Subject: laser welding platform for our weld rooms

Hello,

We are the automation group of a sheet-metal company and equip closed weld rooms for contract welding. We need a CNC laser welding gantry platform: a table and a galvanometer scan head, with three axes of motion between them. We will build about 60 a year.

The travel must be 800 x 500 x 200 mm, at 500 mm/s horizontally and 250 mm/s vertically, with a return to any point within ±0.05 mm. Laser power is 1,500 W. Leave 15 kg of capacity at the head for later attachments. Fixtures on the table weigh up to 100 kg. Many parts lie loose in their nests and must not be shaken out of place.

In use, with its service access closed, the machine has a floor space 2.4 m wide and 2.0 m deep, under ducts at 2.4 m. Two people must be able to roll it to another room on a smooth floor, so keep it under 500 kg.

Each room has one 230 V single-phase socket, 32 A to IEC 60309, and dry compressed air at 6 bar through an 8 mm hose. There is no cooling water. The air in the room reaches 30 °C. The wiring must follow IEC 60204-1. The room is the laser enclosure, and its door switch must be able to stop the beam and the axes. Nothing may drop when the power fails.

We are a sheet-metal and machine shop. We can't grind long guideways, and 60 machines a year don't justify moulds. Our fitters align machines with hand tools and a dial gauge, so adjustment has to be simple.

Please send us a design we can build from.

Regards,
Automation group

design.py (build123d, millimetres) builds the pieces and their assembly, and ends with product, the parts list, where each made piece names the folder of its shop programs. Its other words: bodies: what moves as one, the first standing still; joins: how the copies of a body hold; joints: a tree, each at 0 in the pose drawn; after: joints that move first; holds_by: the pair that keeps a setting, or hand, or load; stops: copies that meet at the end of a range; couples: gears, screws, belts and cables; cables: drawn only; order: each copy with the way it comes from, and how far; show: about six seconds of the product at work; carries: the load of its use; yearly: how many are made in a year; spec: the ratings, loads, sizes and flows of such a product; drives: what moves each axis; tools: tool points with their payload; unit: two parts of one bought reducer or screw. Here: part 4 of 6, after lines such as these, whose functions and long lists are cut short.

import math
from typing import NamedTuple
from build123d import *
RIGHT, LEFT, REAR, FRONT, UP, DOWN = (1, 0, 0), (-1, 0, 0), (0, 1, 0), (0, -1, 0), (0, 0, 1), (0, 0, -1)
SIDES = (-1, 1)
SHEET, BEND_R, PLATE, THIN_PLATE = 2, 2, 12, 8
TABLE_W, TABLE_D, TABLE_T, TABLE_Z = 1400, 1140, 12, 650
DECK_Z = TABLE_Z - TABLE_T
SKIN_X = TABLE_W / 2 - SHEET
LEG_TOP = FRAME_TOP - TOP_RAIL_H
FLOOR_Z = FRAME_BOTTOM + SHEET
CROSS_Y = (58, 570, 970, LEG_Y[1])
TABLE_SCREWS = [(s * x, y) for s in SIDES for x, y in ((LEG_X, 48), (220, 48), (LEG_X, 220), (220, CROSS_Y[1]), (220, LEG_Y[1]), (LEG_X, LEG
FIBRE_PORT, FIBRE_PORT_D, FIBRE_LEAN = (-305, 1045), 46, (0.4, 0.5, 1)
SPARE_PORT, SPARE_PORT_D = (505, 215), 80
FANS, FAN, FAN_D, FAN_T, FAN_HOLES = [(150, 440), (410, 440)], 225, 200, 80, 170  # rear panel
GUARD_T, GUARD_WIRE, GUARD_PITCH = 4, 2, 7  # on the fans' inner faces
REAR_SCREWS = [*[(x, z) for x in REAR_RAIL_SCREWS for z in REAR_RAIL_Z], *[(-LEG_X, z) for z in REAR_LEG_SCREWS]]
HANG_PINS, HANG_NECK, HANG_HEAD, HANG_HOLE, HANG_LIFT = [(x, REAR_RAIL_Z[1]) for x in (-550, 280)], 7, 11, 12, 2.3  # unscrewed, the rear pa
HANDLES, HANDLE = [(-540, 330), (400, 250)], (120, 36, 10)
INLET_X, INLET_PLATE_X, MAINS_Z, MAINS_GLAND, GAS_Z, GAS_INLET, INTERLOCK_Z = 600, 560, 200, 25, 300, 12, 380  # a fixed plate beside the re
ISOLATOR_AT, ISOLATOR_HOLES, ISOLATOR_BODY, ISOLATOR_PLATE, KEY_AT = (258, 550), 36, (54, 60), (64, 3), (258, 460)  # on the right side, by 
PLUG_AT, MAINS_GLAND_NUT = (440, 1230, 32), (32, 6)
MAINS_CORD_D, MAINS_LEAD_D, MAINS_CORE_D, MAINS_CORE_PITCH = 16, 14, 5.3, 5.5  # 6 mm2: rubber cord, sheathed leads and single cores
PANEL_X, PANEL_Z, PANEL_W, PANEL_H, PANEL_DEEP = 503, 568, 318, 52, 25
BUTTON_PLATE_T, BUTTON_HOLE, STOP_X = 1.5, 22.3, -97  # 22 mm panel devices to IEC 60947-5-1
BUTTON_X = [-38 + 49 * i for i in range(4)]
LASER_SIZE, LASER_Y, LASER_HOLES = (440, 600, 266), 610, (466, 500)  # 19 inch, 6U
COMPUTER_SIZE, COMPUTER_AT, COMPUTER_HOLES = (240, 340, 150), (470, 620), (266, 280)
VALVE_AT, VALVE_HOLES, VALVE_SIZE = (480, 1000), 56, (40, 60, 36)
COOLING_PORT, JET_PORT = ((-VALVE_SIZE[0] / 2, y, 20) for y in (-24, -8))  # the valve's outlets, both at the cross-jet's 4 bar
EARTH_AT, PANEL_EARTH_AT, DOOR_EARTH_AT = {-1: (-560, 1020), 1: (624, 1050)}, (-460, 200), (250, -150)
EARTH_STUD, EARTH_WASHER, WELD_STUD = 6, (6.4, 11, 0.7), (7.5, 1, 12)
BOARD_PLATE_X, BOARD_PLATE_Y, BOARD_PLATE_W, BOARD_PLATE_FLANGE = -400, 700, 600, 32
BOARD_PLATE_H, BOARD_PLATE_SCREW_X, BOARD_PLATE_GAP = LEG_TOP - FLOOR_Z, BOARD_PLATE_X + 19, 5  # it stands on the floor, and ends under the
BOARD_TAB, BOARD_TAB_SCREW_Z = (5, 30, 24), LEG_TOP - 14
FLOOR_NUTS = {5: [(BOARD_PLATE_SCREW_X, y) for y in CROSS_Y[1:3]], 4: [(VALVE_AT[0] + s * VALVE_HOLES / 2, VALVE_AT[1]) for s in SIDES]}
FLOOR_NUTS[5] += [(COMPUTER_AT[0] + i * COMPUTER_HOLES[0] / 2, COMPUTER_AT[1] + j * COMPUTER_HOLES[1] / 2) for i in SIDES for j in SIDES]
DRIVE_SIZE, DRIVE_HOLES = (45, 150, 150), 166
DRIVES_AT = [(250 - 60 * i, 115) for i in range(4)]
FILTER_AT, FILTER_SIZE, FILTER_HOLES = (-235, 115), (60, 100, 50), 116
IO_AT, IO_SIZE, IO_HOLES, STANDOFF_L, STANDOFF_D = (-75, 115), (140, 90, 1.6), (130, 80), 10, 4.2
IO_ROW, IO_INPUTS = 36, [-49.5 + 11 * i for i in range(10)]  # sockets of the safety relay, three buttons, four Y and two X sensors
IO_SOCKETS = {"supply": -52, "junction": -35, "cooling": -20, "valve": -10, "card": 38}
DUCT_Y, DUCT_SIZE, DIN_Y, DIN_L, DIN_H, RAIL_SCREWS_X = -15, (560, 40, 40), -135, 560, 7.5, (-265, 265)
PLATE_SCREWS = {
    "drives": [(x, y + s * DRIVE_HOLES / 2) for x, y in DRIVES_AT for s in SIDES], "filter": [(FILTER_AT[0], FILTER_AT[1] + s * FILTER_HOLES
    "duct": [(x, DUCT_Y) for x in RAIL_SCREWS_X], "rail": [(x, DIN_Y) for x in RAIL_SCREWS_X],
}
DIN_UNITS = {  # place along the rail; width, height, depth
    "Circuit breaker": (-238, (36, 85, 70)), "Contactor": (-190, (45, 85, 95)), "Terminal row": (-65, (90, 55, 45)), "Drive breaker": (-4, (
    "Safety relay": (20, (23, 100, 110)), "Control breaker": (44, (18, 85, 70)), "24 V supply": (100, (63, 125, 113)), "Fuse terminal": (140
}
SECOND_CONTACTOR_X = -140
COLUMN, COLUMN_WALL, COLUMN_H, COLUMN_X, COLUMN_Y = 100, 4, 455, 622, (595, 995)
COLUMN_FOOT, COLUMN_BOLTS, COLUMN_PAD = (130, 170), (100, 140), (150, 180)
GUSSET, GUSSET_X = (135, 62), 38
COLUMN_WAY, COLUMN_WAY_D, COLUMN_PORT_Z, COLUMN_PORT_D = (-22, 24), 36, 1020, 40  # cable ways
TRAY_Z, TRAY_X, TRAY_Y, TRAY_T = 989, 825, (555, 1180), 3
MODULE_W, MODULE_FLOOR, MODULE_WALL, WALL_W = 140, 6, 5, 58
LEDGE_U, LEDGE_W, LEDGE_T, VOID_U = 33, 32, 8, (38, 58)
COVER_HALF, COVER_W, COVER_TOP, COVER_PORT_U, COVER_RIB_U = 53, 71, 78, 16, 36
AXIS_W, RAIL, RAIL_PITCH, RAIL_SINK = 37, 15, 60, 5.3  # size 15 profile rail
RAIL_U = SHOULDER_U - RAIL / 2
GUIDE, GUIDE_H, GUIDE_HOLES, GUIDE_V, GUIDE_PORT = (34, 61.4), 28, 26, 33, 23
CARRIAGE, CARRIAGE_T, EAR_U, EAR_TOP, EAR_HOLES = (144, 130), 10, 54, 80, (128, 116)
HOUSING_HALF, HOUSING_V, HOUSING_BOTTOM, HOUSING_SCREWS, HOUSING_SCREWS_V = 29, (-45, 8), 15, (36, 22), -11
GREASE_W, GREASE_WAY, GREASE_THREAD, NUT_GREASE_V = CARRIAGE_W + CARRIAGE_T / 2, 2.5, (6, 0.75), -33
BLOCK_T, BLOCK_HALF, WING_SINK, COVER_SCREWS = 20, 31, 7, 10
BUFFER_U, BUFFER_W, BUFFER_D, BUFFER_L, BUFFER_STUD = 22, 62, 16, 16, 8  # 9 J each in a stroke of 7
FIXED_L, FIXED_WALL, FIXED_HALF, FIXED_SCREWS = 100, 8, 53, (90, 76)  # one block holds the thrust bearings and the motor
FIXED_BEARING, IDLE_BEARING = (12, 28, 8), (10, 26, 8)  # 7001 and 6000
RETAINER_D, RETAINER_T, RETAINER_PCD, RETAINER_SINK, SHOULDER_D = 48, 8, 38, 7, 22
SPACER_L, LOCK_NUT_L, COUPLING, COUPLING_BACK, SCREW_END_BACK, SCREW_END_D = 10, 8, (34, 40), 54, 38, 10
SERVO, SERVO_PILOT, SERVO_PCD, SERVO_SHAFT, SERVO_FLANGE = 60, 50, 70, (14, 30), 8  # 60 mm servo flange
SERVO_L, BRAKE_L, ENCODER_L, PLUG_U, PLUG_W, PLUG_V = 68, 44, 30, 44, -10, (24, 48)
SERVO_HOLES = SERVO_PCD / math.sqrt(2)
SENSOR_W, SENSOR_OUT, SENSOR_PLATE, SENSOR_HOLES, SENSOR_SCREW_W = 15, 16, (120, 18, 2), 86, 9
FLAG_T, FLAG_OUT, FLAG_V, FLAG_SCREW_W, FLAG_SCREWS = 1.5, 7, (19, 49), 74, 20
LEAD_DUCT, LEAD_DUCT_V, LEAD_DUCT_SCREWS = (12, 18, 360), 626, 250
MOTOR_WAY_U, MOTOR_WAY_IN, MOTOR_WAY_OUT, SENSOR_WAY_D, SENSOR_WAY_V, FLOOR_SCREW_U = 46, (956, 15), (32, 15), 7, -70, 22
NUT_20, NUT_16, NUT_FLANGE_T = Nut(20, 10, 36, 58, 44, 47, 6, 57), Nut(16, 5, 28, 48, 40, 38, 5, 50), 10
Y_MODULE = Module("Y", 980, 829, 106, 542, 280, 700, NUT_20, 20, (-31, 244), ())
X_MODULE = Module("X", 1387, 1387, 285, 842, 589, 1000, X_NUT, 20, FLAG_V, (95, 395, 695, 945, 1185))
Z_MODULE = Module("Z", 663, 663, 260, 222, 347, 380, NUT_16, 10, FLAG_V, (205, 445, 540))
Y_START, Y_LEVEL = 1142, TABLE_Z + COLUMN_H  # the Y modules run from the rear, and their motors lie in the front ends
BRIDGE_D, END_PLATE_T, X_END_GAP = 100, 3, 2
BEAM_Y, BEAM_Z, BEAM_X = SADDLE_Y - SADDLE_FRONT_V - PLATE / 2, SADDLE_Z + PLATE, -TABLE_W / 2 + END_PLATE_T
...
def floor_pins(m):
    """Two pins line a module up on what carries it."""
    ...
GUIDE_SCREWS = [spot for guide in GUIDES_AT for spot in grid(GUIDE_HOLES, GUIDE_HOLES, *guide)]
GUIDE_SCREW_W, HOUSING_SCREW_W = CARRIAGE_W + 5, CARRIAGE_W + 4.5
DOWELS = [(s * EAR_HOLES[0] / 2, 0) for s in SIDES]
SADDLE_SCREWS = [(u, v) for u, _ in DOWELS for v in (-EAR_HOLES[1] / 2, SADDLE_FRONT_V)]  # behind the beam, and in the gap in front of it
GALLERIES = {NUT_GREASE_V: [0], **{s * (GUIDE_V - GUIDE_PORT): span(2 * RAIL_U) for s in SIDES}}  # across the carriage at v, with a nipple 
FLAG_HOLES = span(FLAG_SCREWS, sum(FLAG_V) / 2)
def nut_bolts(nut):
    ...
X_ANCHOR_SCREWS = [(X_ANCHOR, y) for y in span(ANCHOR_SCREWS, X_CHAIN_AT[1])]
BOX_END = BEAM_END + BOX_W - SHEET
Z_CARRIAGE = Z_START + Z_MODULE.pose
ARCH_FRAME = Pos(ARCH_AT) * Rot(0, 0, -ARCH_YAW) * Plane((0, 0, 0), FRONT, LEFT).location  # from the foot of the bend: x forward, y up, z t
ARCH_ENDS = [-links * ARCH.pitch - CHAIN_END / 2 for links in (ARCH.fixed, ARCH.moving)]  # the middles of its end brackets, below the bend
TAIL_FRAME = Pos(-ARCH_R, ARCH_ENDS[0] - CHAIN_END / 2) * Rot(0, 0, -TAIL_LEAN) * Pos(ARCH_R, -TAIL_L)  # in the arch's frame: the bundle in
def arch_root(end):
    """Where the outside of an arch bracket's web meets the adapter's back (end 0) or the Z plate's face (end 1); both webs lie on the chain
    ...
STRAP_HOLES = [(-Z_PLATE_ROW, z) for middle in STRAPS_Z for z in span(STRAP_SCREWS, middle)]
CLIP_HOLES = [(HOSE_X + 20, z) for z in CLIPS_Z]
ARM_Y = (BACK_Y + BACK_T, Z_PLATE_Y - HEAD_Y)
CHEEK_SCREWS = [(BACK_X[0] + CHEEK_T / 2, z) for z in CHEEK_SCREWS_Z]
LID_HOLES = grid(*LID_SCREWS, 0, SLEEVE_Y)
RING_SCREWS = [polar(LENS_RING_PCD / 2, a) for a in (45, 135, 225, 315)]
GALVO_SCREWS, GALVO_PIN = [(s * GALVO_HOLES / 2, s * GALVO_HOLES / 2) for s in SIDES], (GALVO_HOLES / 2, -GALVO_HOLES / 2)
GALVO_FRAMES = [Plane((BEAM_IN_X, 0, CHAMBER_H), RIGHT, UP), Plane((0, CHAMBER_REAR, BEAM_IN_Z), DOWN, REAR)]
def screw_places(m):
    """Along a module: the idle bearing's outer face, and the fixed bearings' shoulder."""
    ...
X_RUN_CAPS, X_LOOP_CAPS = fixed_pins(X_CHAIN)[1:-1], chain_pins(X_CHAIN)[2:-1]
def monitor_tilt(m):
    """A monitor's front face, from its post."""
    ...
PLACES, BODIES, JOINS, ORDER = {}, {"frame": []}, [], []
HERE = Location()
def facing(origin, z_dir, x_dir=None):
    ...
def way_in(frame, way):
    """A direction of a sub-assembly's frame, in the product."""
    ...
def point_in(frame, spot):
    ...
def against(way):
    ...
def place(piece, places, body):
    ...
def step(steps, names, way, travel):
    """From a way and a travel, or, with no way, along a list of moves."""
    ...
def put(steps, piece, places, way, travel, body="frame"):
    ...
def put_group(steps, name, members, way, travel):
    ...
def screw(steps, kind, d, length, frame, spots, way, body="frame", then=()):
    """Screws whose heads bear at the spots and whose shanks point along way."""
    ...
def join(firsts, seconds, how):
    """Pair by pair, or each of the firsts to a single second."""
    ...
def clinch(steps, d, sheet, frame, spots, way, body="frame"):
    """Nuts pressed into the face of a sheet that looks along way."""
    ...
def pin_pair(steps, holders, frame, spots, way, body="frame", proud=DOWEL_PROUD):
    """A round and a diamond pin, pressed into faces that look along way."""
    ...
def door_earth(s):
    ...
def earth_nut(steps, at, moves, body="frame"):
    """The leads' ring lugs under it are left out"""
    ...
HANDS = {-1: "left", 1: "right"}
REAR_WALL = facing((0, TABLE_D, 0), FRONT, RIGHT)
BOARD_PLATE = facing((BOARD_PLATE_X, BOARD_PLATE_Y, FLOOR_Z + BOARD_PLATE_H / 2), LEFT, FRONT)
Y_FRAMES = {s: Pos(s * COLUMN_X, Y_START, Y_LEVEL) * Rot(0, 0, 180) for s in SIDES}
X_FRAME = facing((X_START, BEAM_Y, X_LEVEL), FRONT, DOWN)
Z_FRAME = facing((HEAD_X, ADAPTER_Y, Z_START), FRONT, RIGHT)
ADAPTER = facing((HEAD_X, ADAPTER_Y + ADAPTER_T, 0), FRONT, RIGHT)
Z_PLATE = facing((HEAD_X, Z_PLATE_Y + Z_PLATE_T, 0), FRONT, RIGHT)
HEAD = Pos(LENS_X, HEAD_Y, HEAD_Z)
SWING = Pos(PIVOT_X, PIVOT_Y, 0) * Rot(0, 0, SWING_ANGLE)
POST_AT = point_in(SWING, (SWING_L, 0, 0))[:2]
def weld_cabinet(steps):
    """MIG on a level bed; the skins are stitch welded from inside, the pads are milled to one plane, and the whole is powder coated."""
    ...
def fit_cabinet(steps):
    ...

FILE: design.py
def fit_electrics(steps):
    panel_steps = []
    plate = put(panel_steps, "Electrical plate", [BOARD_PLATE], LEFT, 50)
    clinch(panel_steps, 4, plate, BOARD_PLATE, at_z(-SHEET, sum(PLATE_SCREWS.values(), [])), DOWN)
    on_plate = lambda spots, z=0: [BOARD_PLATE * Pos(x, y, z) for x, y in spots]
    join(put(panel_steps, "Standoff", on_plate(grid(*IO_HOLES, *IO_AT), -SHEET), RIGHT, 20), plate, "press")
    put(panel_steps, "Interface board", on_plate([IO_AT], STANDOFF_L - SHEET), LEFT, 30)
    screw(panel_steps, "Button", 3, 6, BOARD_PLATE, at_z(STANDOFF_L - SHEET + IO_SIZE[2], grid(*IO_HOLES, *IO_AT)), DOWN)
    for piece, spots, key, t in (("Servo drive", DRIVES_AT, "drives", SHEET), ("Mains filter", [FILTER_AT], "filter", SHEET), ("Wiring duct", [(0, DUCT_Y)], "duct", 2), ("DIN rail", [(0, DIN_Y)], "rail", 1)):
        rail = put(panel_steps, piece, on_plate(spots), LEFT, 170)
        screw(panel_steps, "Button", 4, 8, BOARD_PLATE, at_z(t, PLATE_SCREWS[key]), DOWN)
    put_group(steps, "electrical plate", panel_steps, None, [[-10, 0, 0], [0, 0, 2], [0, 800, 0]])
    screw(steps, "Button", 5, 8, HERE, [(BOARD_PLATE_SCREW_X, y, FLOOR_Z + SHEET) for y in CROSS_Y[1:3]], DOWN)
    screw(steps, "Button", 5, 8, HERE, [(BOARD_PLATE_X, y, BOARD_TAB_SCREW_Z) for y in CROSS_Y[1:3]], RIGHT)
    for x, piece in sorted([(SECOND_CONTACTOR_X, "Contactor"), *[(x, piece) for piece, (x, _) in DIN_UNITS.items()]], reverse=True):
        join(put(steps, piece, on_plate([(x, DIN_Y)]), None, [[-30, 0, 0], [0, 750, 0]]), rail, "snap")
    put(steps, "Laser source", [Pos(0, LASER_Y, FLOOR_Z)], REAR, 850)
    screw(steps, "Cap", 6, 16, HERE, at_z(FLOOR_Z + SHEET, grid(*LASER_HOLES, 0, LASER_Y)), DOWN)
    put(steps, "Computer", [Pos(*COMPUTER_AT, FLOOR_Z)], None, [[-65, 0, 0], [0, 750, 0]])
    screw(steps, "Button", 5, 8, HERE, at_z(FLOOR_Z + SHEET, grid(*COMPUTER_HOLES, *COMPUTER_AT)), DOWN)
    put(steps, "Gas valve", [Pos(*VALVE_AT, FLOOR_Z)], REAR, 200)
    screw(steps, "Button", 4, 8, HERE, at_z(FLOOR_Z + SHEET, FLOOR_NUTS[4]), DOWN)
    put(steps, "Air throttle", [Pos(*VALVE_AT, FLOOR_Z) * facing(COOLING_PORT, LEFT, UP)], LEFT, 20)
    for s, hand in HANDS.items():
        earth_nut(steps, Pos(*EARTH_AT[s], FLOOR_Z), [[0, 0, 100], [-s * 100, 0, 0], [0, 250, 0]])
        earth_nut(steps, door_earth(s) * Pos(0, 0, WELD_STUD[1]), [[-s * 170, 0, 0], [0, 0, 60], [0, 400, 0]], f"{hand} door")

    for piece, nut, z in (("Mains gland", "Mains gland nut", MAINS_Z), ("Gas inlet", "Gas inlet nut", GAS_Z), ("Interlock socket", "Gas inlet nut", INTERLOCK_Z)):
        put(steps, piece, [facing((INLET_X, TABLE_D, z), REAR)], REAR, 30)
        put(steps, nut, [facing((INLET_X, TABLE_D - SHEET, z), FRONT)], None, [[0, -30, 0], [-70, 0, 0], [0, 80, 0]])
    inside, outside = lambda spot: facing((SKIN_X, *spot), LEFT, REAR), lambda spot: facing((TABLE_W / 2, *spot), RIGHT, REAR)
    put(steps, "Key switch", [outside(KEY_AT)], RIGHT, 50)
    put(steps, "Button nut", [inside(KEY_AT)], None, [[-90, 0, 0], [0, 0, 250]])
    put(steps, "Isolator", [inside(ISOLATOR_AT)], None, [[-90, 0, 0], [0, 0, 150]])
    put(steps, "Isolator handle", [outside(ISOLATOR_AT)], RIGHT, 30)
    screw(steps, "Button", 4, 12, outside(ISOLATOR_AT), at_z(ISOLATOR_PLATE[1], grid(ISOLATOR_HOLES, ISOLATOR_HOLES)), DOWN)

    rear_steps = []
    panel = put(rear_steps, "Rear panel", [REAR_WALL], REAR, 50)
    join(put(rear_steps, "Earth stud", [REAR_WALL * Pos(*PANEL_EARTH_AT)], REAR, 30), panel, "press")
    earth_nut(rear_steps, REAR_WALL * Pos(*PANEL_EARTH_AT, SHEET), [[0, -30, 0]])
    put(rear_steps, "Panel handle", [facing((x, TABLE_D, z), REAR, RIGHT) for x, z in HANDLES], REAR, 30)
    screw(rear_steps, "Button", 5, 10, REAR_WALL, at_z(SHEET, HANDLE_SCREWS), DOWN)
    put(rear_steps, "Fan", [REAR_WALL * Pos(x, z, SHEET) for x, z in FANS], FRONT, 100)
    screw(rear_steps, "Button", 4, 10, REAR_WALL, at_z(0, FAN_SCREWS), UP)
    put(rear_steps, "Fan guard", [REAR_WALL * Pos(x, z, SHEET + FAN_T) for x, z in FANS], FRONT, 30)
    screw(rear_steps, "Button", 4, 10, REAR_WALL, at_z(SHEET + FAN_T + GUARD_WIRE, FAN_SCREWS), DOWN)
    put(steps, "Hanger pin", [facing((x, TABLE_D - SHEET, z), REAR) for x, z in HANG_PINS], REAR, 20)
    put_group(steps, "rear panel", rear_steps, None, [[0, 0, HANG_LIFT], [0, 120, 0]])
    screw(steps, "Button", 5, 16, REAR_WALL, at_z(0, REAR_SCREWS), UP)
    put(steps, "Mains plug", [facing(PLUG_AT, LEFT, REAR)], REAR, 50)


def fit_table_and_columns(steps):
    table = put(steps, "Table", [Pos(0, 0, DECK_Z)], UP, 50)
    screw(steps, "Countersunk", 6, 20, HERE, at_z(TABLE_Z, TABLE_SCREWS), DOWN)
    join(put(steps, "Fibre grommet", [Pos(*FIBRE_PORT, TABLE_Z)], UP, 30), table, "snap")
    join(put(steps, "Port cap", [Pos(*SPARE_PORT, TABLE_Z)], UP, 30), table, "rests")
    for s in SIDES:
        for y in COLUMN_Y:
            column, at = [], Pos(s * COLUMN_X, y)
            foot = put(column, "Column foot", [at * Pos(0, 0, TABLE_Z)], UP, 20)
            post = put(column, "Column tube", [at], UP, 50)
            top = put(column, "Column top", [at * Pos(0, 0, Y_LEVEL - PLATE)], UP, 30)
            gussets = put(column, "Column gusset", [at * facing((k * GUSSET_X, -COLUMN / 2, Y_LEVEL - PLATE), RIGHT, REAR) for k in SIDES], FRONT, 160)
            join(foot + top + gussets, post, "weld")
            join(gussets, top, "weld")
            put_group(steps, f"column {s} {y}", column, UP, 50)
            screw(steps, "Cap", 10, 35, at, at_z(TABLE_Z + PLATE, grid(*COLUMN_BOLTS)), DOWN)
            join(put(steps, "Column grommet", [at * facing((0, COLUMN / 2, COLUMN_PORT_Z), REAR)], REAR, 20), post, "snap")


def build_module(steps, m, frame, fixed, moving, spindle):
    """An open module on the bench. Each rail is pushed against its shoulder; the screws, like all on the gantry, go in with thread locker."""
    along, back, out, aside = (way_in(frame, w) for w in (REAR, FRONT, UP, RIGHT))
    on_axis = lambda v, way=REAR, x_dir=RIGHT: frame * facing((0, v, AXIS_W), way, x_dir)
    carriage, (idle, shoulder), bearing = frame * Pos(0, m.pose), screw_places(m), frame * Pos(0, m.motor - FIXED_L / 2)
    base = put(steps, f"{m.name} base", [frame], out, 50, fixed)
    pin_pair(steps, base, bearing, at_z(LEDGE_W, FIXED_PINS), UP, fixed)
    put(steps, f"{m.name} rail", [frame * Pos(s * RAIL_U, m.middle) for s in SIDES], out, 60, fixed)
    screw(steps, "Cap", 4, 16, frame, [(s * RAIL_U, m.middle + v, LEDGE_W + RAIL - RAIL_SINK) for s in SIDES for v in rail_holes(m.rail)], DOWN, fixed)
    for v in (GUIDE_V, -GUIDE_V):
        put(steps, f"{m.name} guide block", [carriage * Pos(s * RAIL_U, v) for s in SIDES], back, m.pose + 100, moving)

    bearing_steps, behind = [], shoulder + 2 * FIXED_BEARING[2]
    put(bearing_steps, "Fixed block", [bearing], out, 60, fixed)
    for v in (shoulder, shoulder + FIXED_BEARING[2]):
        step(bearing_steps, place("Fixed bearing outer", [on_axis(v)], fixed) + place("Fixed bearing inner", [on_axis(v)], spindle), along, FIXED_L)
    put(bearing_steps, "Bearing retainer", [on_axis(behind)], along, FIXED_L, fixed)
    screw(bearing_steps, "Cap", 4, 25, bearing, [(u, RETAINER_SINK - FIXED_L / 2, AXIS_W + w) for u, w in RETAINER_SCREWS], REAR, fixed)
    put_group(steps, f"{spindle} bearing", bearing_steps, out, 70)
    screw(steps, "Cap", 6, 40, bearing, at_z(COVER_W - WING_SINK, grid(*FIXED_SCREWS)), DOWN, fixed)

    def fit_block(v, way, travel, turn=0):
        put(steps, "End block", [frame * Pos(0, v) * Rot(0, 0, turn)], way, travel, fixed)
        screw(steps, "Cap", 5, 40, frame, [(s * RAIL_U, v, COVER_W - WING_SINK) for s in SIDES], DOWN, fixed)

    first, *others = end_blocks(m)
    if others:
        fit_block(others[0], out, 80)
    size, screw_steps, nut_at = m.nut.screw, [], m.pose + HOUSING_V[0]
    step(screw_steps, place(f"{m.name} ball screw", [on_axis(0)], spindle) + place(f"{m.name} ball nut", [on_axis(nut_at)], moving), out, 60)
    put(screw_steps, f"Nut housing {size}", [carriage], along, m.length - m.pose + 80, moving)
    screw(screw_steps, "Cap", m.nut.bolt, 20, frame, [(u, nut_at - NUT_FLANGE_T, AXIS_W + w) for u, w in nut_bolts(m.nut)], REAR, moving)
    put_group(steps, spindle, screw_steps, back, m.length + 20)
    put(steps, "Bearing spacer", [on_axis(behind)], along, 250, spindle)
    put(steps, "Lock nut", [on_axis(behind + SPACER_L)], along, 250, spindle)
    coupling = put(steps, "Coupling", [on_axis(m.motor - COUPLING_BACK)], along, 250, spindle)
    join(coupling, [f"{m.name} ball screw-{len(PLACES[f'{m.name} ball screw'])}"], "clamp")
    fit_block(first, back, first + 30, 180)
    step(steps, place("Idle bearing outer", [on_axis(idle)], fixed) + place("Idle bearing inner", [on_axis(idle)], spindle), back, idle + 30)
    put(steps, "E-clip", [on_axis(idle - 1, REAR, DOWN)], out, 60, spindle)
    for v in others[1:]:
        fit_block(v, out, 80)
    for v, way, inward in ((m.stops[0], REAR, along), (m.stops[1], FRONT, back)):
        put(steps, "Buffer", [frame * facing((s * BUFFER_U, v, BUFFER_W), way) for s in SIDES], inward, 12, fixed)

    plate = put(steps, "Carriage", [carriage], out, 50, moving)
    screw(steps, "Cap", 4, 10, carriage, at_z(GUIDE_SCREW_W, GUIDE_SCREWS), DOWN, moving)
    screw(steps, "Cap", 5, 12, carriage, at_z(HOUSING_SCREW_W, grid(*HOUSING_SCREWS, 0, HOUSING_SCREWS_V)), DOWN, moving)
    if spindle != "right screw":  # the left Y module is the datum; the right one and its saddle are only screwed, and set to it
        pin_pair(steps, plate, carriage, at_z(EAR_TOP, DOWELS), UP, moving)
    put(steps, "Limit sensor", [frame * Pos(MODULE_W / 2, v) for v in m.sensors], aside, 30, fixed)
    screw(steps, "Button", 3, 6, frame, [(MODULE_W / 2 + SENSOR_PLATE[2], k, SENSOR_SCREW_W) for v in m.sensors for k in span(SENSOR_HOLES, v)], LEFT, fixed)
    put(steps, "Y sensor flag" if m is Y_MODULE else "Sensor flag", [carriage * Pos(CARRIAGE[0] / 2, 0)], out, 80, moving)
    screw(steps, "Button", 3, 6, carriage, [(CARRIAGE[0] / 2 + FLAG_T, v, FLAG_SCREW_W) for v in FLAG_HOLES], LEFT, moving)
    for way in (LEFT, RIGHT):
        put(steps, "Grease nipple", [carriage * facing((way[0] * CARRIAGE[0] / 2, v, GREASE_W), way) for v in GALLERIES], way_in(frame, way), 20, moving)
    return coupling


def fit_servo(steps, m, frame, fixed, spindle, coupling):
    at, braked = frame * facing((0, m.motor, AXIS_W), REAR, RIGHT if m.name == "Y" else DOWN), m.name == "Z"
    kind = "Braked servo" if braked else "Servo"
    rotor = place(f"{kind} rotor", [at], spindle)
    parts = place(f"{kind} stator", [at], fixed) + rotor + place(f"{kind} encoder", [at * Pos(0, 0, SERVO_L + BRAKE_L * braked)], fixed)
    step(steps, parts + (place("Servo brake", [at * Pos(0, 0, SERVO_L)], fixed) if braked else []), way_in(frame, REAR), 190)
    screw(steps, "Cap", 5, 16, at, at_z(SERVO_FLANGE, grid(SERVO_HOLES, SERVO_HOLES)), DOWN, fixed)
    join(coupling, rotor, "clamp")


def fit_cap(steps, piece, frame, v, way, fixed):
    at = frame * facing((0, v, 0), way, RIGHT if way == FRONT else LEFT)
    put(steps, piece, [at], way_in(frame, way), 40, fixed)
    screw(steps, "Cap", 4, 16, at, at_z(6, CAP_PORTS), DOWN, fixed)
    return at


def fit_cover(steps, m, frame, fixed, caps):
    put(steps, f"{m.name} cover", [frame], way_in(frame, UP), 40, fixed)
    for at in caps:
        screw(steps, "Cap", 3, 12, at, at_z(6, COVER_PORTS), DOWN, fixed)
    if not caps:
        screw(steps, "Button", 3, 12, frame, at_z(COVER_TOP, X_COVER_SCREWS), DOWN, fixed)


def fit_y_axis(steps):
    m = Y_MODULE
    for s, frame in Y_FRAMES.items():
        module, spindle = [], f"{HANDS[s]} screw"
        fit_servo(module, m, frame, "frame", spindle, build_module(module, m, frame, "frame", "bridge", spindle))
        fit_cover(module, m, frame, "frame", [fit_cap(module, "End cap", frame, v, against(way), "frame") for v, way in capped_ends(m)])
        put(module, "Lead duct", [frame * Pos(MODULE_W / 2, LEAD_DUCT_V)], LEFT, 30)
        screw(module, "Button", 3, 6, frame, [(MODULE_W / 2 + 1, v, SENSOR_SCREW_W) for v in span(LEAD_DUCT_SCREWS, LEAD_DUCT_V)], LEFT)
        if s < 0:
            pin_pair(steps, ["Column top-1", "Column top-2"], frame, at_z(0, floor_pins(m)), UP, proud=MODULE_FLOOR)
        put_group(steps, f"{HANDS[s]} Y module", module, UP, 50)
        screw(steps, "Cap", 6, 22, frame, at_z(-PLATE, Y_FIXINGS), UP)
    tray_steps = []
    clinch(tray_steps, 5, put(tray_steps, "Chain tray", [HERE], RIGHT, 50), HERE, at_z(TRAY_Z - TRAY_T, Y_ANCHOR_SCREWS), DOWN)
    put_group(steps, "Y chain tray", tray_steps, RIGHT, 50)
    screw(steps, "Button", 4, 8, HERE, at_x(COLUMN_X + COLUMN / 2 + TRAY_T, TRAY_SCREWS), LEFT)

def fit_bridge(steps):
    m, beam_steps, base_steps = X_MODULE, [], []
    beam = put(beam_steps, "Bridge beam", [HERE], UP, 50, "bridge")
    pads = put(beam_steps, "Beam pad", [facing((X_START + v, BEAM_Y + PLATE, X_LEVEL), FRONT, RIGHT) for v in m.floor_screws], FRONT, 30, "bridge")
    join(pads, beam, "weld")
    saddles = [frame * Pos(0, Y_MODULE.pose, EAR_TOP) for frame in Y_FRAMES.values()]
    join(put(beam_steps, "Saddle", saddles, DOWN, 30, "bridge"), beam, "weld")
    join(put(beam_steps, "Bridge end plate", [facing((BEAM_X - END_PLATE_T, 0, 0), RIGHT, REAR)], LEFT, 30, "bridge"), beam, "weld")
    housing = put(base_steps, "Housing base", [HERE], RIGHT, 30, "bridge")
    clinch(base_steps, 4, housing, HERE, [(BOX_END - SHEET, y, BOX_SCREW_Z) for y in BOX_SCREWS_Y], LEFT, "bridge")
    put_group(beam_steps, "housing base", base_steps, RIGHT, 30)
    join(housing, beam, "weld")
    put_group(steps, "beam", beam_steps, UP, 50)
    for at in saddles:
        screw(steps, "Cap", 6, 22, at, at_z(PLATE, SADDLE_SCREWS), DOWN, "bridge")
    pin_pair(steps, [pads[0], pads[-1]], X_FRAME, at_z(0, floor_pins(m)), UP, "bridge", MODULE_FLOOR)
    module = []
    coupling = build_module(module, m, X_FRAME, "bridge", "carriage", "x screw")
    put_group(steps, "X module", module, FRONT, 120)
    screw(steps, "Cap", 6, 16, X_FRAME, [(s * FLOOR_SCREW_U, v, MODULE_FLOOR) for s in SIDES for v in m.floor_screws], DOWN, "bridge")
    join(put(steps, "Housing grommet", [facing((BEAM_END + SHEET, *BOX_PORT), RIGHT)], RIGHT, 20, "bridge"), housing, "snap")
    join(put(steps, "Oval grommet", [facing((BEAM_END + SHEET, BOX_WAY_Y, X_CHAIN_AT[2]), RIGHT, REAR)], RIGHT, 20, "bridge"), housing, "snap")
    at = [facing(Y_CHAIN_AT, LEFT, FRONT)]
    step(steps, place("Y chain run", at, "frame") + place("Y chain loop", at, "bridge"), REAR, 500)
    screw(steps, "Button", 5, 10, HERE, at_z(TRAY_Z + CHAIN_WALL, Y_ANCHOR_SCREWS), DOWN)
    screw(steps, "Button", 5, 12, HERE, at_z(BEAM_Z + SHEET, grid(*Y_TOW_SCREWS, Y_CHAIN_AT[0], Y_TOW_Y)), DOWN, "bridge")
    fit_servo(steps, m, X_FRAME, "bridge", "x screw", coupling)
    fit_cover(steps, m, X_FRAME, "bridge", [])
    hood = put(steps, "Bridge hood", [HERE], UP, 60, "bridge")
    join(put(steps, "Tie mount", [Pos(x, y, HOOD_Z) for x, y in TIE_MOUNTS], UP, 20, "bridge"), hood, "snap")
    screw(steps, "Button", 5, 8, HERE, [(x, HOOD_SCREW_Y, BEAM_TOP + SHEET) for x in HOOD_SCREWS_X], DOWN, "bridge")
    tray_steps = []
    clinch(tray_steps, 5, put(tray_steps, "Bridge tray", [HERE], UP, 40, "bridge"), HERE, at_z(BEAM_TOP, X_ANCHOR_SCREWS), DOWN, "bridge")
    put_group(steps, "X chain tray", tray_steps, UP, 40)
    screw(steps, "Button", 5, 8, HERE, [(x, X_TRAY_SCREW_Y, BEAM_TOP + SHEET) for x in X_TRAY_SCREWS_X], DOWN, "bridge")
    cover_steps = []
    wrap = put(cover_steps, "Housing wrap", [HERE], UP, 50, "bridge")
    join(put(cover_steps, "Housing end", [facing((BOX_END, 0, 0), RIGHT, REAR)], RIGHT, 30, "bridge"), wrap, "weld")
    put_group(steps, "motor housing", cover_steps, RIGHT, 160)
    screw(steps, "Button", 4, 8, HERE, [(BOX_END + SHEET, y, BOX_SCREW_Z) for y in BOX_SCREWS_Y], LEFT, "bridge")


def build_head(steps):
    """In clean air."""
    on_head = lambda x, y, z, way=UP, x_dir=None: HEAD * facing((x, y, z), way, x_dir)
    put(steps, "Head bottom", [HEAD], UP, 30, "slide")
    ring_z = -LID_T - LENS_RING[1]
    put(steps, "Lens ring", [HEAD * Pos(0, 0, ring_z)], DOWN, 30, "slide")
    screw(steps, "Countersunk", 3, 16, HEAD, at_z(0, RING_SCREWS), DOWN, "slide")
    core = []
    put(core, "Scanner block", [HEAD], UP, 30, "slide")
    for frame, piece, body, turn in zip(GALVO_FRAMES, ("Scan mirror", "Long scan mirror"), ("mirror 1", "mirror 2"), (45, -135)):
        at = HEAD * frame.location
        step(core, place("Galvanometer", [at], "slide") + place(piece, [at * Rot(0, 0, turn)], body), way_in(at, UP), 90)
        screw(core, "Cap", 3, 10, at, at_z(GALVO_NOSE + GALVO_FLANGE[1], GALVO_SCREWS), DOWN, "slide")
    put(core, "Temperature probe", [HEAD * Pos(spot) for spot in PROBES], UP, 40, "slide")
    driver = HEAD * Pos(CORE_X[0], 0)
    put(core, "Galvo driver", [driver], LEFT, 30, "slide")
    screw(core, "Cap", 3, 8, driver, at_x(-DRIVER_SIZE[2], DRIVER_SCREWS), RIGHT, "slide")
    put_group(steps, "scanner", core, UP, 30)
    screw(steps, "Countersunk", 4, 16, HEAD, at_z(-LID_T, CORE_SCREWS), UP, "slide")
    put(steps, "Head sleeve", [HEAD], UP, 130, "slide")
    screw(steps, "Cap", 4, 16, HEAD, at_z(-6, LID_HOLES), UP, "slide")
    put(steps, "Head top", [HEAD * Pos(0, 0, SLEEVE[2])], UP, 30, "slide")
    screw(steps, "Cap", 4, 16, HEAD, at_z(SLEEVE[2] + 6, LID_HOLES), DOWN, "slide")
    for lead, spot in zip(("Scanner", "Lamp"), HEAD_PORTS):
        at = [on_head(*spot, SLEEVE[2] + LID_T)]
        step(steps, place(f"{lead} socket", at, "slide") + place(f"{lead} plug", at, "slide"), UP, 30)
    put(steps, "Air vent", [on_head(*AIR_OUT, SLEEVE[2] + LID_T)], UP, 30, "slide")
    put(steps, "Spot lamp", [on_head(x, y, -LID_T, DOWN) for x, y in LAMPS], DOWN, 30, "slide")
    step(steps, place("Field lens", [HEAD * Pos(0, 0, ring_z)], "slide") + place("Lens window", [HEAD * Pos(0, 0, LENS_FACE + 3)], "slide"), DOWN, 30)


def fit_z_axis(steps):
    m = Z_MODULE
    adapter = put(steps, "Adapter plate", [ADAPTER], FRONT, 40, "carriage")
    screw(steps, "Cap", 6, 20, ADAPTER, at_z(ADAPTER_T - 7, grid(*EAR_HOLES[::-1], 0, X_LEVEL)), DOWN, "carriage")
    module = []
    coupling = build_module(module, m, Z_FRAME, "carriage", "slide", "z screw")
    caps = [fit_cap(module, "End cap", Z_FRAME, 0, FRONT, "carriage"), fit_cap(module, "Motor cap", Z_FRAME, m.length, REAR, "carriage")]
    fit_servo(module, m, Z_FRAME, "carriage", "z screw", coupling)
    pin_pair(steps, adapter, Z_FRAME, at_z(0, floor_pins(m)), UP, "carriage", MODULE_FLOOR)
    put_group(steps, "Z module", module, FRONT, 60)
    screw(steps, "Cap", 6, 20, Z_FRAME, [(s * FLOOR_SCREW_U, v, MODULE_FLOOR) for s in SIDES for v in m.floor_screws], DOWN, "carriage")
    fit_cover(steps, m, Z_FRAME, "carriage", caps)

    plate_steps, right_face = [], CABLE_PLATE_X + CABLE_PLATE_T
    put(plate_steps, "Cable plate", [facing((CABLE_PLATE_X, 0, 0), RIGHT, REAR)], LEFT, 30, "carriage")
    put(plate_steps, "Junction box", [facing((CABLE_PLATE_X, *JUNCTION_AT), LEFT, FRONT)], LEFT, 30, "carriage")
    screw(plate_steps, "Button", 4, 10, HERE, [(right_face, JUNCTION_AT[0], z) for z in span(JUNCTION_SCREWS, JUNCTION_AT[1])], LEFT, "carriage")
    put_group(steps, "cable plate", plate_steps, UP, 500)
    screw(steps, "Countersunk", 4, 16, HERE, [(CABLE_PLATE_X, ADAPTER_Y + ADAPTER_T / 2, z) for z in CABLE_PLATE_SCREWS_Z], RIGHT, "carriage")
    at, caps = facing(X_CHAIN_AT, FRONT, RIGHT), lambda pins: [at * facing((x, y, s * (X_CHAIN.width / 2 - PIVOT_CAP[1])), (0, 0, s)) for x, y in pins for s in SIDES]
    step(steps, place("X chain run", [at], "bridge") + place("X chain pivot", caps(X_RUN_CAPS), "bridge") + place("X chain loop", [at], "carriage") + place("X chain pivot", caps(X_LOOP_CAPS), "carriage"), REAR, 120)
    screw(steps, "Button", 5, 8, HERE, at_z(BEAM_TOP + SHEET + CHAIN_WALL, X_ANCHOR_SCREWS), DOWN, "bridge")
    screw(steps, "Button", 5, 12, HERE, [(CABLE_PLATE_X, X_CHAIN_AT[1], z) for z in span(2 * X_CHAIN_LUG, X_CHAIN_TOP)], RIGHT, "carriage")
    at = [facing(Z_CHAIN_AT, LEFT, DOWN)]
    step(steps, place("Z chain run", at, "carriage") + place("Z chain loop", at, "slide"), LEFT, 80)
    screw(steps, "Button", 4, 12, HERE, [(right_face, Z_ANCHOR_Y, z) for z in span(Z_ANCHOR_SCREWS, Z_ANCHOR)], LEFT, "carriage")

    slide_steps = []
    put(slide_steps, "Z plate", [Z_PLATE], FRONT, 30, "slide")
    put(slide_steps, "Head arm", [HEAD], FRONT, 30, "slide")
    screw(slide_steps, "Countersunk", 6, 30, HEAD, at_y(ARM_Y[1] + Z_PLATE_T, ARM_REAR_SCREWS), FRONT, "slide")
    put(slide_steps, "Back plate", [HEAD], FRONT, 30, "slide")
    screw(slide_steps, "Cap", 6, 20, HEAD, at_y(BACK_Y + 6.5, ARM_FRONT_SCREWS), REAR, "slide")
    put(slide_steps, "Gas nozzle", [HEAD * facing((NOZZLE_AT[0], BACK_Y, NOZZLE_AT[1]), FRONT, RIGHT)], FRONT, 40, "slide")
    put(slide_steps, "Head cheek", [HEAD], FRONT, 30, "slide")
    screw(slide_steps, "Cap", 5, 20, HEAD, at_y(ARM_Y[0], CHEEK_SCREWS), FRONT, "slide")
    splitter, top, side = [], SPLITTER_Z + SPLITTER[2], BEAM_IN_X + SPLITTER[0] / 2
    pin_pair(splitter, put(splitter, "Splitter block", [HEAD], UP, 30, "slide"), HEAD, at_y(HEAD_REAR, TIE_PINS), FRONT, "slide")
    put(splitter, "Air elbow", [HEAD * facing((side - SPLITTER[0], SPLITTER_Y, AIR_IN_Z), LEFT, FRONT)], LEFT, 20, "slide")
    put(splitter, "Dichroic drawer", [HEAD * facing((side, SPLITTER_Y, BEAM_IN_Z), RIGHT, REAR)], RIGHT, 60, "slide")
    screw(splitter, "Cap", 3, 10, HEAD, [(side + 4, y, BEAM_IN_Z) for y in span(DICHROIC_SCREWS, SPLITTER_Y)], LEFT, "slide")
    put(splitter, "Collimator", [HEAD * Pos(BEAM_IN_X, SPLITTER_Y, top)], UP, 30, "slide")
    screw(splitter, "Cap", 4, 16, HEAD, at_z(top + 8, grid(COLLIMATOR_SCREWS, COLLIMATOR_SCREWS, BEAM_IN_X, SPLITTER_Y)), DOWN, "slide")
    put_group(slide_steps, "beam entry", splitter, FRONT, 40)
    head_steps = []
    build_head(head_steps)
    put_group(slide_steps, "scan head", head_steps, FRONT, 40)
    screw(slide_steps, "Cap", 5, 90, HEAD, at_y(ARM_Y[0], TIE_SCREWS), FRONT, "slide")
    put(slide_steps, "Camera", [HEAD * facing((BEAM_IN_X, ARM_Y[0], BEAM_IN_Z), REAR, RIGHT)], REAR, 30, "slide")
    put_group(steps, "Z slide", slide_steps, FRONT, 60)
    screw(steps, "Cap", 6, 22, Z_PLATE, at_z(Z_PLATE_T - Z_PLATE_SINK, grid(*EAR_HOLES, 0, Z_CARRIAGE)), DOWN, "slide")
    put(steps, "Chain strap", [Z_PLATE * Pos(-Z_PLATE_ROW, z, Z_PLATE_T) for z in STRAPS_Z], None, [[0, -30, 0], [-100, 0, 0], [0, -700, 0]], "slide")
    screw(steps, "Button", 4, 12, Z_PLATE, at_z(Z_PLATE_T + STRAP[2], STRAP_HOLES), DOWN, "slide", [[-100, 0, 0], [0, -700, 0]])
    screw(steps, "Button", 4, 8, HERE, [(x, Z_PLATE_Y - STRAP[2], z) for z in STRAPS_Z for x in span(STRAP_CHAIN_SCREWS, Z_CHAIN_AT[0])], REAR, "slide")
    put(steps, "Hose clip", [Z_PLATE * Pos(x, z, Z_PLATE_T) for x, z in CLIP_HOLES], FRONT, 40, "slide")
    screw(steps, "Button", 4, 10, Z_PLATE, at_z(Z_PLATE_T + 2, CLIP_HOLES), DOWN, "slide")

    for end, (piece, body) in enumerate((("Arch bracket", "carriage"), ("Arch mast", "slide"))):
        at = arch_root(end)
        put(steps, piece, [at], way_in(at, REAR), 30, body)
        screw(steps, "Cap", 5, 16, at, [(-ARCH_ROOT_X, ARCH_PLATE_T, z) for z in span(ARCH_ROOT_SCREWS)], FRONT, body)
    step(steps, place("Fibre arch run", [ARCH_FRAME], "carriage") + place("Fibre arch", [ARCH_FRAME], "slide"), UP, 200)
    for end, body in enumerate(("carriage", "slide")):
        screw(steps, "Button", 5, 12, ARCH_FRAME, [(2 * ARCH_R * end, y, -ARCH.width / 2 - ARCH_PLATE_T) for y in span(ARCH_SCREWS, ARCH_ENDS[end])], UP, body)
    at = ARCH_FRAME * TAIL_FRAME * Pos(0, 0, -ARCH.width / 2)
    put(steps, "Bundle clamp", [at], way_in(at, UP), 20, "carriage")
    screw(steps, "Cap", 6, 50, at, [(x, 0, BUNDLE_CLAMP_SEAT) for x in span(BUNDLE_CLAMP_SCREWS)], DOWN, "carriage")
    put(steps, "Clamp nut", [at * facing((x, 0, -ARCH_PLATE_T), DOWN) for x in span(BUNDLE_CLAMP_SCREWS)], way_in(at, DOWN), 20, "carriage")


def monitor_frame(m):
    return Pos(*POST_AT, m["z"]) * Rot(0, 0, m["turn"])


def fit_monitors(steps):
    bracket, arm, face, pivot = [], "monitor arm", -TABLE_W / 2 - THIN_PLATE, Pos(PIVOT_X, PIVOT_Y)
    plate = put(bracket, "Bracket plate", [facing((face, 0, 0), RIGHT, REAR)], LEFT, 30)
    shelf = put(bracket, "Bracket shelf", [pivot * Pos(0, 0, SHELF_Z - PLATE)], LEFT, 30)
    gusset = put(bracket, "Bracket gusset", [facing((face, PIVOT_Y, SHELF_Z - PLATE), FRONT, RIGHT)], LEFT, 100)
    join(shelf + gusset, plate, "weld")
    join(gusset, shelf, "weld")
    put_group(steps, "arm bracket", bracket, LEFT, 30)
    screw(steps, "Cap", 6, 22, HERE, at_x(face, BRACKET_BOLTS), RIGHT)
    join(put(steps, "Stop pin", [SWING * Pos(-STOP_PIN_R, 0, SHELF_Z - 10)], UP, 60), shelf, "press")
    put(steps, "Pivot bush", [SWING * Pos(0, 0, SHELF_Z)], UP, 60)
    put(steps, "Friction washer", [pivot * Pos(0, 0, SWING_Z - FRICTION_T)], UP, 60)
    arm_steps = []
    put(arm_steps, "Swing arm", [SWING * Pos(0, 0, SWING_Z)], UP, 30, arm)
    post = put(arm_steps, "Monitor post", [Pos(*POST_AT, SWING_Z + SWING_T)], UP, 30, arm)
    screw(arm_steps, "Cap", 8, 25, HERE, [(*POST_AT, SWING_Z + 8)], UP, arm)
    put_group(steps, "swing arm", arm_steps, UP, 60)
    put(steps, "Friction washer", [pivot * Pos(0, 0, SWING_Z + SWING_T)], UP, 40)
    put(steps, "Disc spring", [pivot * Pos(0, 0, SWING_Z + SWING_T + FRICTION_T)], UP, 40)
    top = SHELF_Z + BUSH_H  # the screw draws the cap hard on the bush, so the swinging arm can't undo it
    put(steps, "Pivot cap", [pivot * Pos(0, 0, top)], UP, 40)
    screw(steps, "Countersunk", 10, 60, pivot, [(0, 0, top + PIVOT_CAP_T)], DOWN)
    for name, m, travel in (("Monitor", SCREEN, 220), ("Camera monitor", VIEWER, 90)):
        at = monitor_frame(m) * monitor_tilt(m)
        join(put(steps, f"{name} mount", [monitor_frame(m)], UP, travel, arm), post, "clamp")
        step(steps, place(name, [at], arm) + place(f"{name} screen", [at], arm), way_in(at, FRONT), 30)
        screw(steps, "Button", 4, 10, at, at_y(m["deep"] + VESA_T, grid(m["vesa"], m["vesa"])), FRONT, arm)


def lay_out_work(steps):
    for piece, spots in (("Sample disc", DISCS), ("Sample strip", STRIPS), ("Setting plate", [SHIM_AT])):
        join(put(steps, piece, [Pos(x, y, TABLE_Z) for x, y in spots], UP, 30), ["Table-1"], "rests")
    join(put(steps, "Mouse", [Pos(*MOUSE_AT, TABLE_Z) * Rot(0, 0, 200)], UP, 50), ["Table-1"], "rests")


for stage in (weld_cabinet, fit_cabinet, fit_electrics, fit_table_and_columns, fit_y_axis, fit_bridge, fit_z_axis, fit_monitors, lay_out_work):
    stage(ORDER)


def copies(piece, shape):
    return [at * shape for at in PLACES[piece]]


# ================================================================ cables and hoses
CABLES = []
RUBBER, GREY_SHEATH, ORANGE, BUS, EARTH = "black rubber", "grey plastic", "#d86a1c plastic", "#6a4a9c plastic", "green plastic"
RED_HOSE, GAS_HOSE, CORES = "#c8483c plastic", "black plastic", ("#6b4226 plastic", "blue plastic")


def on(body, *spots, r=None):
    """Corners of a cable's way that move with a body; r is their bend radius."""
    return [(body, Vector(spot), r) for spot in spots]


def cable(d, finish, stations):
    CABLES.append({"d": d, "finish": finish, "through": [[body, [round(v, 1) for v in spot], [round(v, 3) for v in way]] for body, spot, way in stations]})


def lay(d, corners, finish=RUBBER):
    """Straight runs, joined by bends of four diameters' radius where there is room."""
    spots = [spot for _, spot, _ in corners]
    ways = [(b - a).normalized() for a, b in zip(spots, spots[1:])]
    room = [(b - a).length / (1 if i in (0, len(ways) - 1) else 2) for i, (a, b) in enumerate(zip(spots, spots[1:]))]
    stations = [(corners[0][0], spots[0], ways[0])]
    for i, (body, spot, r) in enumerate(corners[1:-1]):
        back = min((r or 4 * d) * math.tan(math.radians(ways[i].get_angle(ways[i + 1])) / 2), room[i], room[i + 1])
        stations += [(body, spot - ways[i] * back, ways[i]), (body, spot + ways[i + 1] * back, ways[i + 1])]
    stations.append((corners[-1][0], spots[-1], ways[-1]))
    cable(d, finish, stations[:1] + [b for a, b in zip(stations, stations[1:]) if (b[1] - a[1]).length > 1])


def on_board_plate(*spots):
    return on("frame", *[point_in(BOARD_PLATE, spot) for spot in spots])


def din_top(piece):
    return DIN_Y + DIN_UNITS[piece][1][1] / 2


def din_bottom(piece):
    return DIN_Y - DIN_UNITS[piece][1][1] / 2


def ducted(d, start, end, z, lane=0, finish=GREY_SHEATH):
    """From one device to another through the slots of the wiring duct."""
    lay(d, on_board_plate((*start, z), (start[0], DUCT_Y + lane, z), (end[0], DUCT_Y + lane, z), (*end, z)), finish)


def under_rail(d, start, end, z, finish=GREY_SHEATH):
    """From the underside of one device on the rail to another's; each is (piece, place along the rail)."""
    lay(d, on_board_plate((start[1], din_bottom(start[0]), z), (start[1], -206, z), (end[1], -206, z), (end[1], din_bottom(end[0]), z)), finish)


def mains_link(way, start, end, z, **more):
    """Live and neutral as single cores of 6 mm2, for all that the C32 breaker alone protects."""
    for n, finish in enumerate(CORES):
        way(MAINS_CORE_D, start, end, z + MAINS_CORE_PITCH * n, finish=finish, **more)


def socket(x, row, out=60):
    """Into a socket of the interface board, from a corner in front of it."""
    return on_board_plate(*[(IO_AT[0] + x, IO_AT[1] + row * IO_ROW, z) for z in (out, STANDOFF_L + 2)])


def to_socket(corners, x, row, out=60):
    """The way goes on along the board plate at its last height, and then to the socket."""
    end, last = socket(x, row, out), corners[-1][1]
    return corners + on("frame", (end[0][1].X, last.Y, last.Z), (end[0][1].X, end[0][1].Y, last.Z)) + end


def drive_front(number, up, out=50):
    """Out of the front of a servo drive."""
    x, y = DRIVES_AT[number]
    return on_board_plate((x, y + up, DRIVE_SIZE[2]), (x, y + up, DRIVE_SIZE[2] + out))


def plug_of(m, frame):
    """The face of a servo's plug."""
    at = frame * facing((0, m.motor, AXIS_W), REAR, RIGHT if m.name == "Y" else DOWN)
    return point_in(at, (PLUG_U, PLUG_W, PLUG_V[1]))


def down_column(s, y, i, j):
    """In at a column's rear port and down through the table; i and j are the cable's place among the others."""
    x, way = s * COLUMN_X, (s * (COLUMN_X + COLUMN_WAY[0]) + i, y + COLUMN_WAY[1] + j)
    return on("frame", (x + j, y + 93, COLUMN_PORT_Z + i), (x + j, y, COLUMN_PORT_Z + i), (x + j, y, 900), (*way, 720), (*way, LEG_TOP + 14 + i))


def half_turn(body, c, start, outward, across):
    """The corners round a drag chain's bend, from its fixed run to its moving run."""
    corner = Vector(start) + Vector(outward) * c.rise / 2
    return on(body, corner, corner + Vector(across) * c.rise, r=c.rise / 2)


def y_chain(k, i, j):
    """From under the right front column into the motor housing on the bridge; k is the place across the chain."""
    x, y, z = Y_CHAIN_AT[0] + k, *Y_CHAIN_AT[1:]
    tow = on("bridge", (x, Y_TOW_WAY_Y, z + Y_CHAIN.rise), (x, Y_TOW_WAY_Y, BEAM_Z + 27))
    return down_column(1, COLUMN_Y[0], i, j)[::-1] + on("frame", (x, COLUMN_Y[0] + 93, z)) + half_turn("bridge", Y_CHAIN, (x, y, z), REAR, UP) + tow


def x_chain(k, i, j):
    """On from the motor housing to the X carriage."""
    x, y, z = X_CHAIN_AT[0], X_CHAIN_AT[1] + k, X_CHAIN_AT[2]
    housing = on("bridge", (Y_CHAIN_AT[0] + k, BOX_WAY_Y + k, BEAM_Z + 27), (Y_CHAIN_AT[0] + k, BOX_WAY_Y + k, z), (560, BOX_WAY_Y + k, z), (X_ANCHOR + 200, y, z), (X_ANCHOR + 40, y, z))
    return y_chain(k, i, j) + housing + half_turn("carriage", X_CHAIN, (x, y, z), LEFT, UP) + on("carriage", (HEAD_X - 10, y, X_CHAIN_TOP))


Z_CHAIN_FOOT, Z_CHAIN_MOUTH = HOOD_Z + 26, (Z_CHAIN_AT[1] - Z_CHAIN.rise, Z_CHAIN_AT[2] - Z_CHAIN.moving * Z_CHAIN.pitch - CHAIN_END)
BUNDLE_DROP = [(-166, 531, 1634), (-140, 528, 1548), (-106, 524, 1437), (-64, 518, 1320)]
HOSE_AT, HOSE_LOW, HOSE_TOP = (HEAD_X + HOSE_X, Z_PLATE_Y - HOSE_D / 2 - 2), 952, 1660


def z_chain(k):
    """Up the Z chain's fixed run, down its moving run, and into the corrugated hose."""
    x, y, z = Z_CHAIN_AT[0] + k, *Z_CHAIN_AT[1:]
    return on("carriage", (x, y, Z_CHAIN_FOOT)) + half_turn("slide", Z_CHAIN, (x, y, z), UP, FRONT) + on("slide", (x, Z_CHAIN_MOUTH[0], HOSE_LOW), (HOSE_AT[0] + k, HOSE_AT[1], HOSE_LOW), r=36)


def in_head(*spots):
    return on("slide", *[point_in(HEAD, spot) for spot in spots])


def to_head(k, port):
    """Up the hose, down beside the fibre, and into a plug on the head."""
    beside = [(x + k, y, z) for x, y, z in BUNDLE_DROP[1:]]
    return z_chain(k) + on("slide", (HOSE_AT[0] + k, HOSE_AT[1], HOSE_TOP + 25), (-166 + k, 545, HOSE_TOP + 25), *beside) + in_head((12 + k, 60, 290), (*port, 205), (*port, SLEEVE[2] + LID_T + PLUG_L))

def wire_power():
    terminals, contactors, drives = din_top("Terminal row"), din_top("Contactor"), DRIVES_AT[0][1] - DRIVE_SIZE[1] / 2
    (y, z), (wide, deep), filter_end = ISOLATOR_AT, ISOLATOR_BODY, FILTER_AT[1] - FILTER_SIZE[1] / 2
    cord = [PLUG_AT, (INLET_X, *PLUG_AT[1:]), (INLET_X, PLUG_AT[1], MAINS_Z), (INLET_X, 1060, MAINS_Z), (660, 1060, 330), (660, 1060, z + 15), (660, y + wide / 2, z + 15)]
    lay(MAINS_CORD_D, on("frame", *cord))
    on_floor = (MAINS_LEAD_D - BOARD_PLATE_H) / 2 + 1
    breaker = on_board_plate(*[(-238, k, 33) for k in (on_floor, din_bottom("Circuit breaker"))])
    lane, _, low = breaker[0][1]
    lay(MAINS_LEAD_D, on("frame", (SKIN_X - deep, y, z), (560, y, z), (460, y, 500), (-300, y, 500), (-300, y, 165), (-300, 1044, 165), (lane, 1044, low)) + breaker)
    for n, finish in enumerate(CORES):
        lay(MAINS_CORE_D, on_board_plate(*[(-240, k, 20 + MAINS_CORE_PITCH * n) for k in (din_top("Circuit breaker"), filter_end)]), finish)
    mains_link(ducted, (-220, filter_end), (-80, terminals), 11, lane=5)
    mains_link(ducted, (-100, terminals), (-180, contactors), 11, lane=-5)
    mains_link(under_rail, ("Contactor", -180), ("Contactor", -140), 11)
    mains_link(ducted, (-140, contactors), (-60, terminals), 22, lane=-5)
    mains_link(under_rail, ("Terminal row", -42), ("Drive breaker", -4), 11)
    mains_link(ducted, (-40, terminals), (40, din_top("Control breaker")), 22, lane=-5)
    feed = on_board_plate((-65, din_bottom("Terminal row"), 19), (-65, on_floor, 19))
    laser, computer = LASER_Y + LASER_SIZE[1] / 2, COMPUTER_AT[1] + COMPUTER_SIZE[1] / 2
    lay(MAINS_LEAD_D, feed + on("frame", (feed[1][1].X, 1028, feed[1][1].Z), (-200, 1028, 146), (-200, laser, 160)))
    for z, drive in ((12, 240), (19, 200), (26, 120), (33, 60)):
        ducted(7, (0, din_top("Drive breaker")), (drive, drives), z)
    ducted(7, (0, din_top("Drive breaker")), (200, din_top("Scanner supply")), 35, 8)
    under_rail(6, ("Control breaker", 49), ("24 V supply", 100), 12)
    (left_fan, fan_z), (right_fan, _), fan_y = *FANS, TABLE_D - FAN_T / 2
    for d, z, lane, way in ((7, 44, 1066, [(390, 1066, 170), (390, computer, 170)]), (6, 47, 1056, [(left_fan, 1056, 170), (left_fan, fan_y, 250), (left_fan, fan_y, fan_z - FAN / 2)])):
        feed = on_board_plate((40, din_bottom("Control breaker"), z), (40, -214 + d - 7, z))
        lay(d, feed + on("frame", (feed[1][1].X, lane, feed[1][1].Z), *way))
    lay(6, on("frame", (left_fan + FAN / 2, fan_y, fan_z), (right_fan - FAN / 2, fan_y, fan_z)))
    supply = on_board_plate((195, din_bottom("Scanner supply"), 30), (195, -214, 30))
    lay(6, supply + on("frame", (-430, 300, 144), (400, 300, 144), (400, 380, 200), (400, COMPUTER_AT[1] - COMPUTER_SIZE[1] / 2, 200)))
    lay(5, on("frame", (430, computer, 230), (430, 960, 230), (170, 960, 230), (170, laser, 230)))


def wire_earth():
    """The cord's earth core ends on the isolator's earth terminal, and goes on to both studs in the floor."""
    (x, y), (right_x, right_y), z, (switch_y, switch_z) = *EARTH_AT.values(), FLOOR_Z + 9, ISOLATOR_AT
    lay(MAINS_CORE_D, on("frame", (645, switch_y + ISOLATOR_BODY[0] / 2, switch_z), (645, right_y - 10, switch_z), (645, right_y - 10, z + 30), (right_x + 3, right_y, z)), EARTH)
    lay(MAINS_CORE_D, on("frame", (right_x - 3, right_y, z), (560, 1076, z - 4), (x + 40, 1076, z - 4), (x, y + 3, z)), EARTH)
    lay(MAINS_CORE_D, on("frame", (x, y - 3, z), (x, 800, z + 3)) + on_board_plate((-30, -200, 34), (-30, din_bottom("Terminal row"), 34)), EARTH)
    panel_x, panel_z = PANEL_EARTH_AT
    lay(4, on("frame", (x + 3, y, z), (panel_x, y, z + 20), (panel_x, 1126, panel_z - 40), (panel_x, 1127, panel_z - 3)), EARTH)
    for s, hand in HANDS.items():
        (x, y), stud = EARTH_AT[s], Vector(point_in(door_earth(s), (0, 0, WELD_STUD[2] - 3)))
        loop = on("frame", (x + s * 3, y, z + 3), (x + s * 12, y - 25, z + 30), (s * 630, 935, stud.Z + 70))
        lay(4, loop + on(f"{hand} door", stud + (-s * 12, 0, 60), stud + (0, 0, 3)), EARTH)


def into_relay(corners, x, y, out):
    """The way goes on beside the board plate, and into the safety relay's face."""
    end = on_board_plate(*[(x, DIN_Y + y, z) for z in (out, DIN_UNITS["Safety relay"][1][2])])
    (lane, _, low), last = end[0][1], corners[-1][1]
    return corners + on("frame", (lane, last.Y, last.Z), (lane, last.Y, low)) + end


def wire_safety():
    relay, (face_x, (_, _, face)) = din_top("Safety relay"), DIN_UNITS["Safety relay"]
    fuse_x, _ = DIN_UNITS["Fuse terminal"]
    under_rail(5, ("24 V supply", 116), ("Fuse terminal", fuse_x), 24)
    ducted(4, (fuse_x, din_top("Fuse terminal")), (face_x, relay), 35, -8)
    for x, z in ((-200, 33), (-120, 37)):  # each contactor's coil and mirror contact
        ducted(4, (face_x, relay), (x, din_top("Contactor")), z)
    lay(5, into_relay(from_button(STOP_X, 40, 0), 14, 20, 160))
    lay(4, into_relay(from_button(BUTTON_X[0], 34, 1), 14, 10, 168))
    lay(4, into_relay(on("frame", (TABLE_W / 2 - 40, *KEY_AT), (560, *KEY_AT), (460, 300, 480)), 14, 0, 176))
    lay(5, into_relay(on("frame", (INLET_X, TABLE_D - LID_T + 1, INTERLOCK_Z), (INLET_X, 1010, INTERLOCK_Z), (300, 1010, 420)), 26, -10, 160))
    lay(4, into_relay(on("frame", (-60, LASER_Y + LASER_SIZE[1] / 2, 320), (-60, 1012, 320)), 26, -20, 168))
    out = DRIVE_SIZE[2] + 40
    lay(3, on_board_plate((26, DIN_Y + 10, face), (26, DIN_Y + 10, out), (IO_AT[0] + IO_INPUTS[0], DIN_Y + 30, out)) + socket(IO_INPUTS[0], 1, out))
    lay(5, on_board_plate((26, DIN_Y + 20, face), (26, DIN_Y + 20, out - 10)) + drive_front(3, -36, 30)[::-1])  # safe torque off, and the brake's 24 V
    for n in range(3):
        lay(4, drive_front(n, -50 - 12 * (n % 2), 25) + drive_front(n + 1, -50 - 12 * (n % 2), 25)[::-1], GREY_SHEATH)


def from_button(x, deep, n):
    x, lane = PANEL_X + x, 320 + 6 * n
    return on("frame", (x, PANEL_DEEP - BUTTON_PLATE_T + deep, PANEL_Z), (x, 130, PANEL_Z), (x, lane, 520), (-330, lane, 520))


def wire_controls():
    supply = din_top("24 V supply")
    lay(5, on_board_plate((120, supply, 55), (120, 22, 55), (IO_AT[0] + IO_SOCKETS["supply"], 22, 55)) + socket(IO_SOCKETS["supply"], -1, 55))
    for n, x in enumerate(BUTTON_X[1:], 1):
        run = from_button(x, 34, n + 1)
        lay(4, to_socket(run + on("frame", (-380, run[-1][1].Y, 566)), IO_INPUTS[n], 1, 45 + 5 * n))
    for k, name in ((-10, "cooling"), (10, "valve")):
        x, y, z = VALVE_AT[0] + k, VALVE_AT[1] - 16, 340 + k
        lay(4, to_socket(on("frame", (x, y, FLOOR_Z + 70), (x, y, z), (380, 1020, z), (-380, 1020, z + 34)), IO_SOCKETS[name], -1, 64 + k / 2))
    top = FLOOR_Z + COMPUTER_SIZE[2]
    lay(8, on("frame", (420, 740, top), (420, 740, 604), (-500, 740, 604), (-500, BOARD_PLATE_Y - IO_AT[0] - IO_SOCKETS["card"], 437)) + socket(IO_SOCKETS["card"], -1)[1:], GREY_SHEATH)
    bus = drive_front(3, 60, 25)
    lay(5, on("frame", (420, 690, top), (420, 690, 604), (bus[1][1].X, 690, 604), (bus[1][1].X, 690, bus[1][1].Z)) + bus[::-1], BUS)
    for n in range(3):
        lay(5, drive_front(n, 60 - 12 * (n % 2 == 0), 25) + drive_front(n + 1, 60 - 12 * (n % 2 == 0), 25)[::-1], BUS)
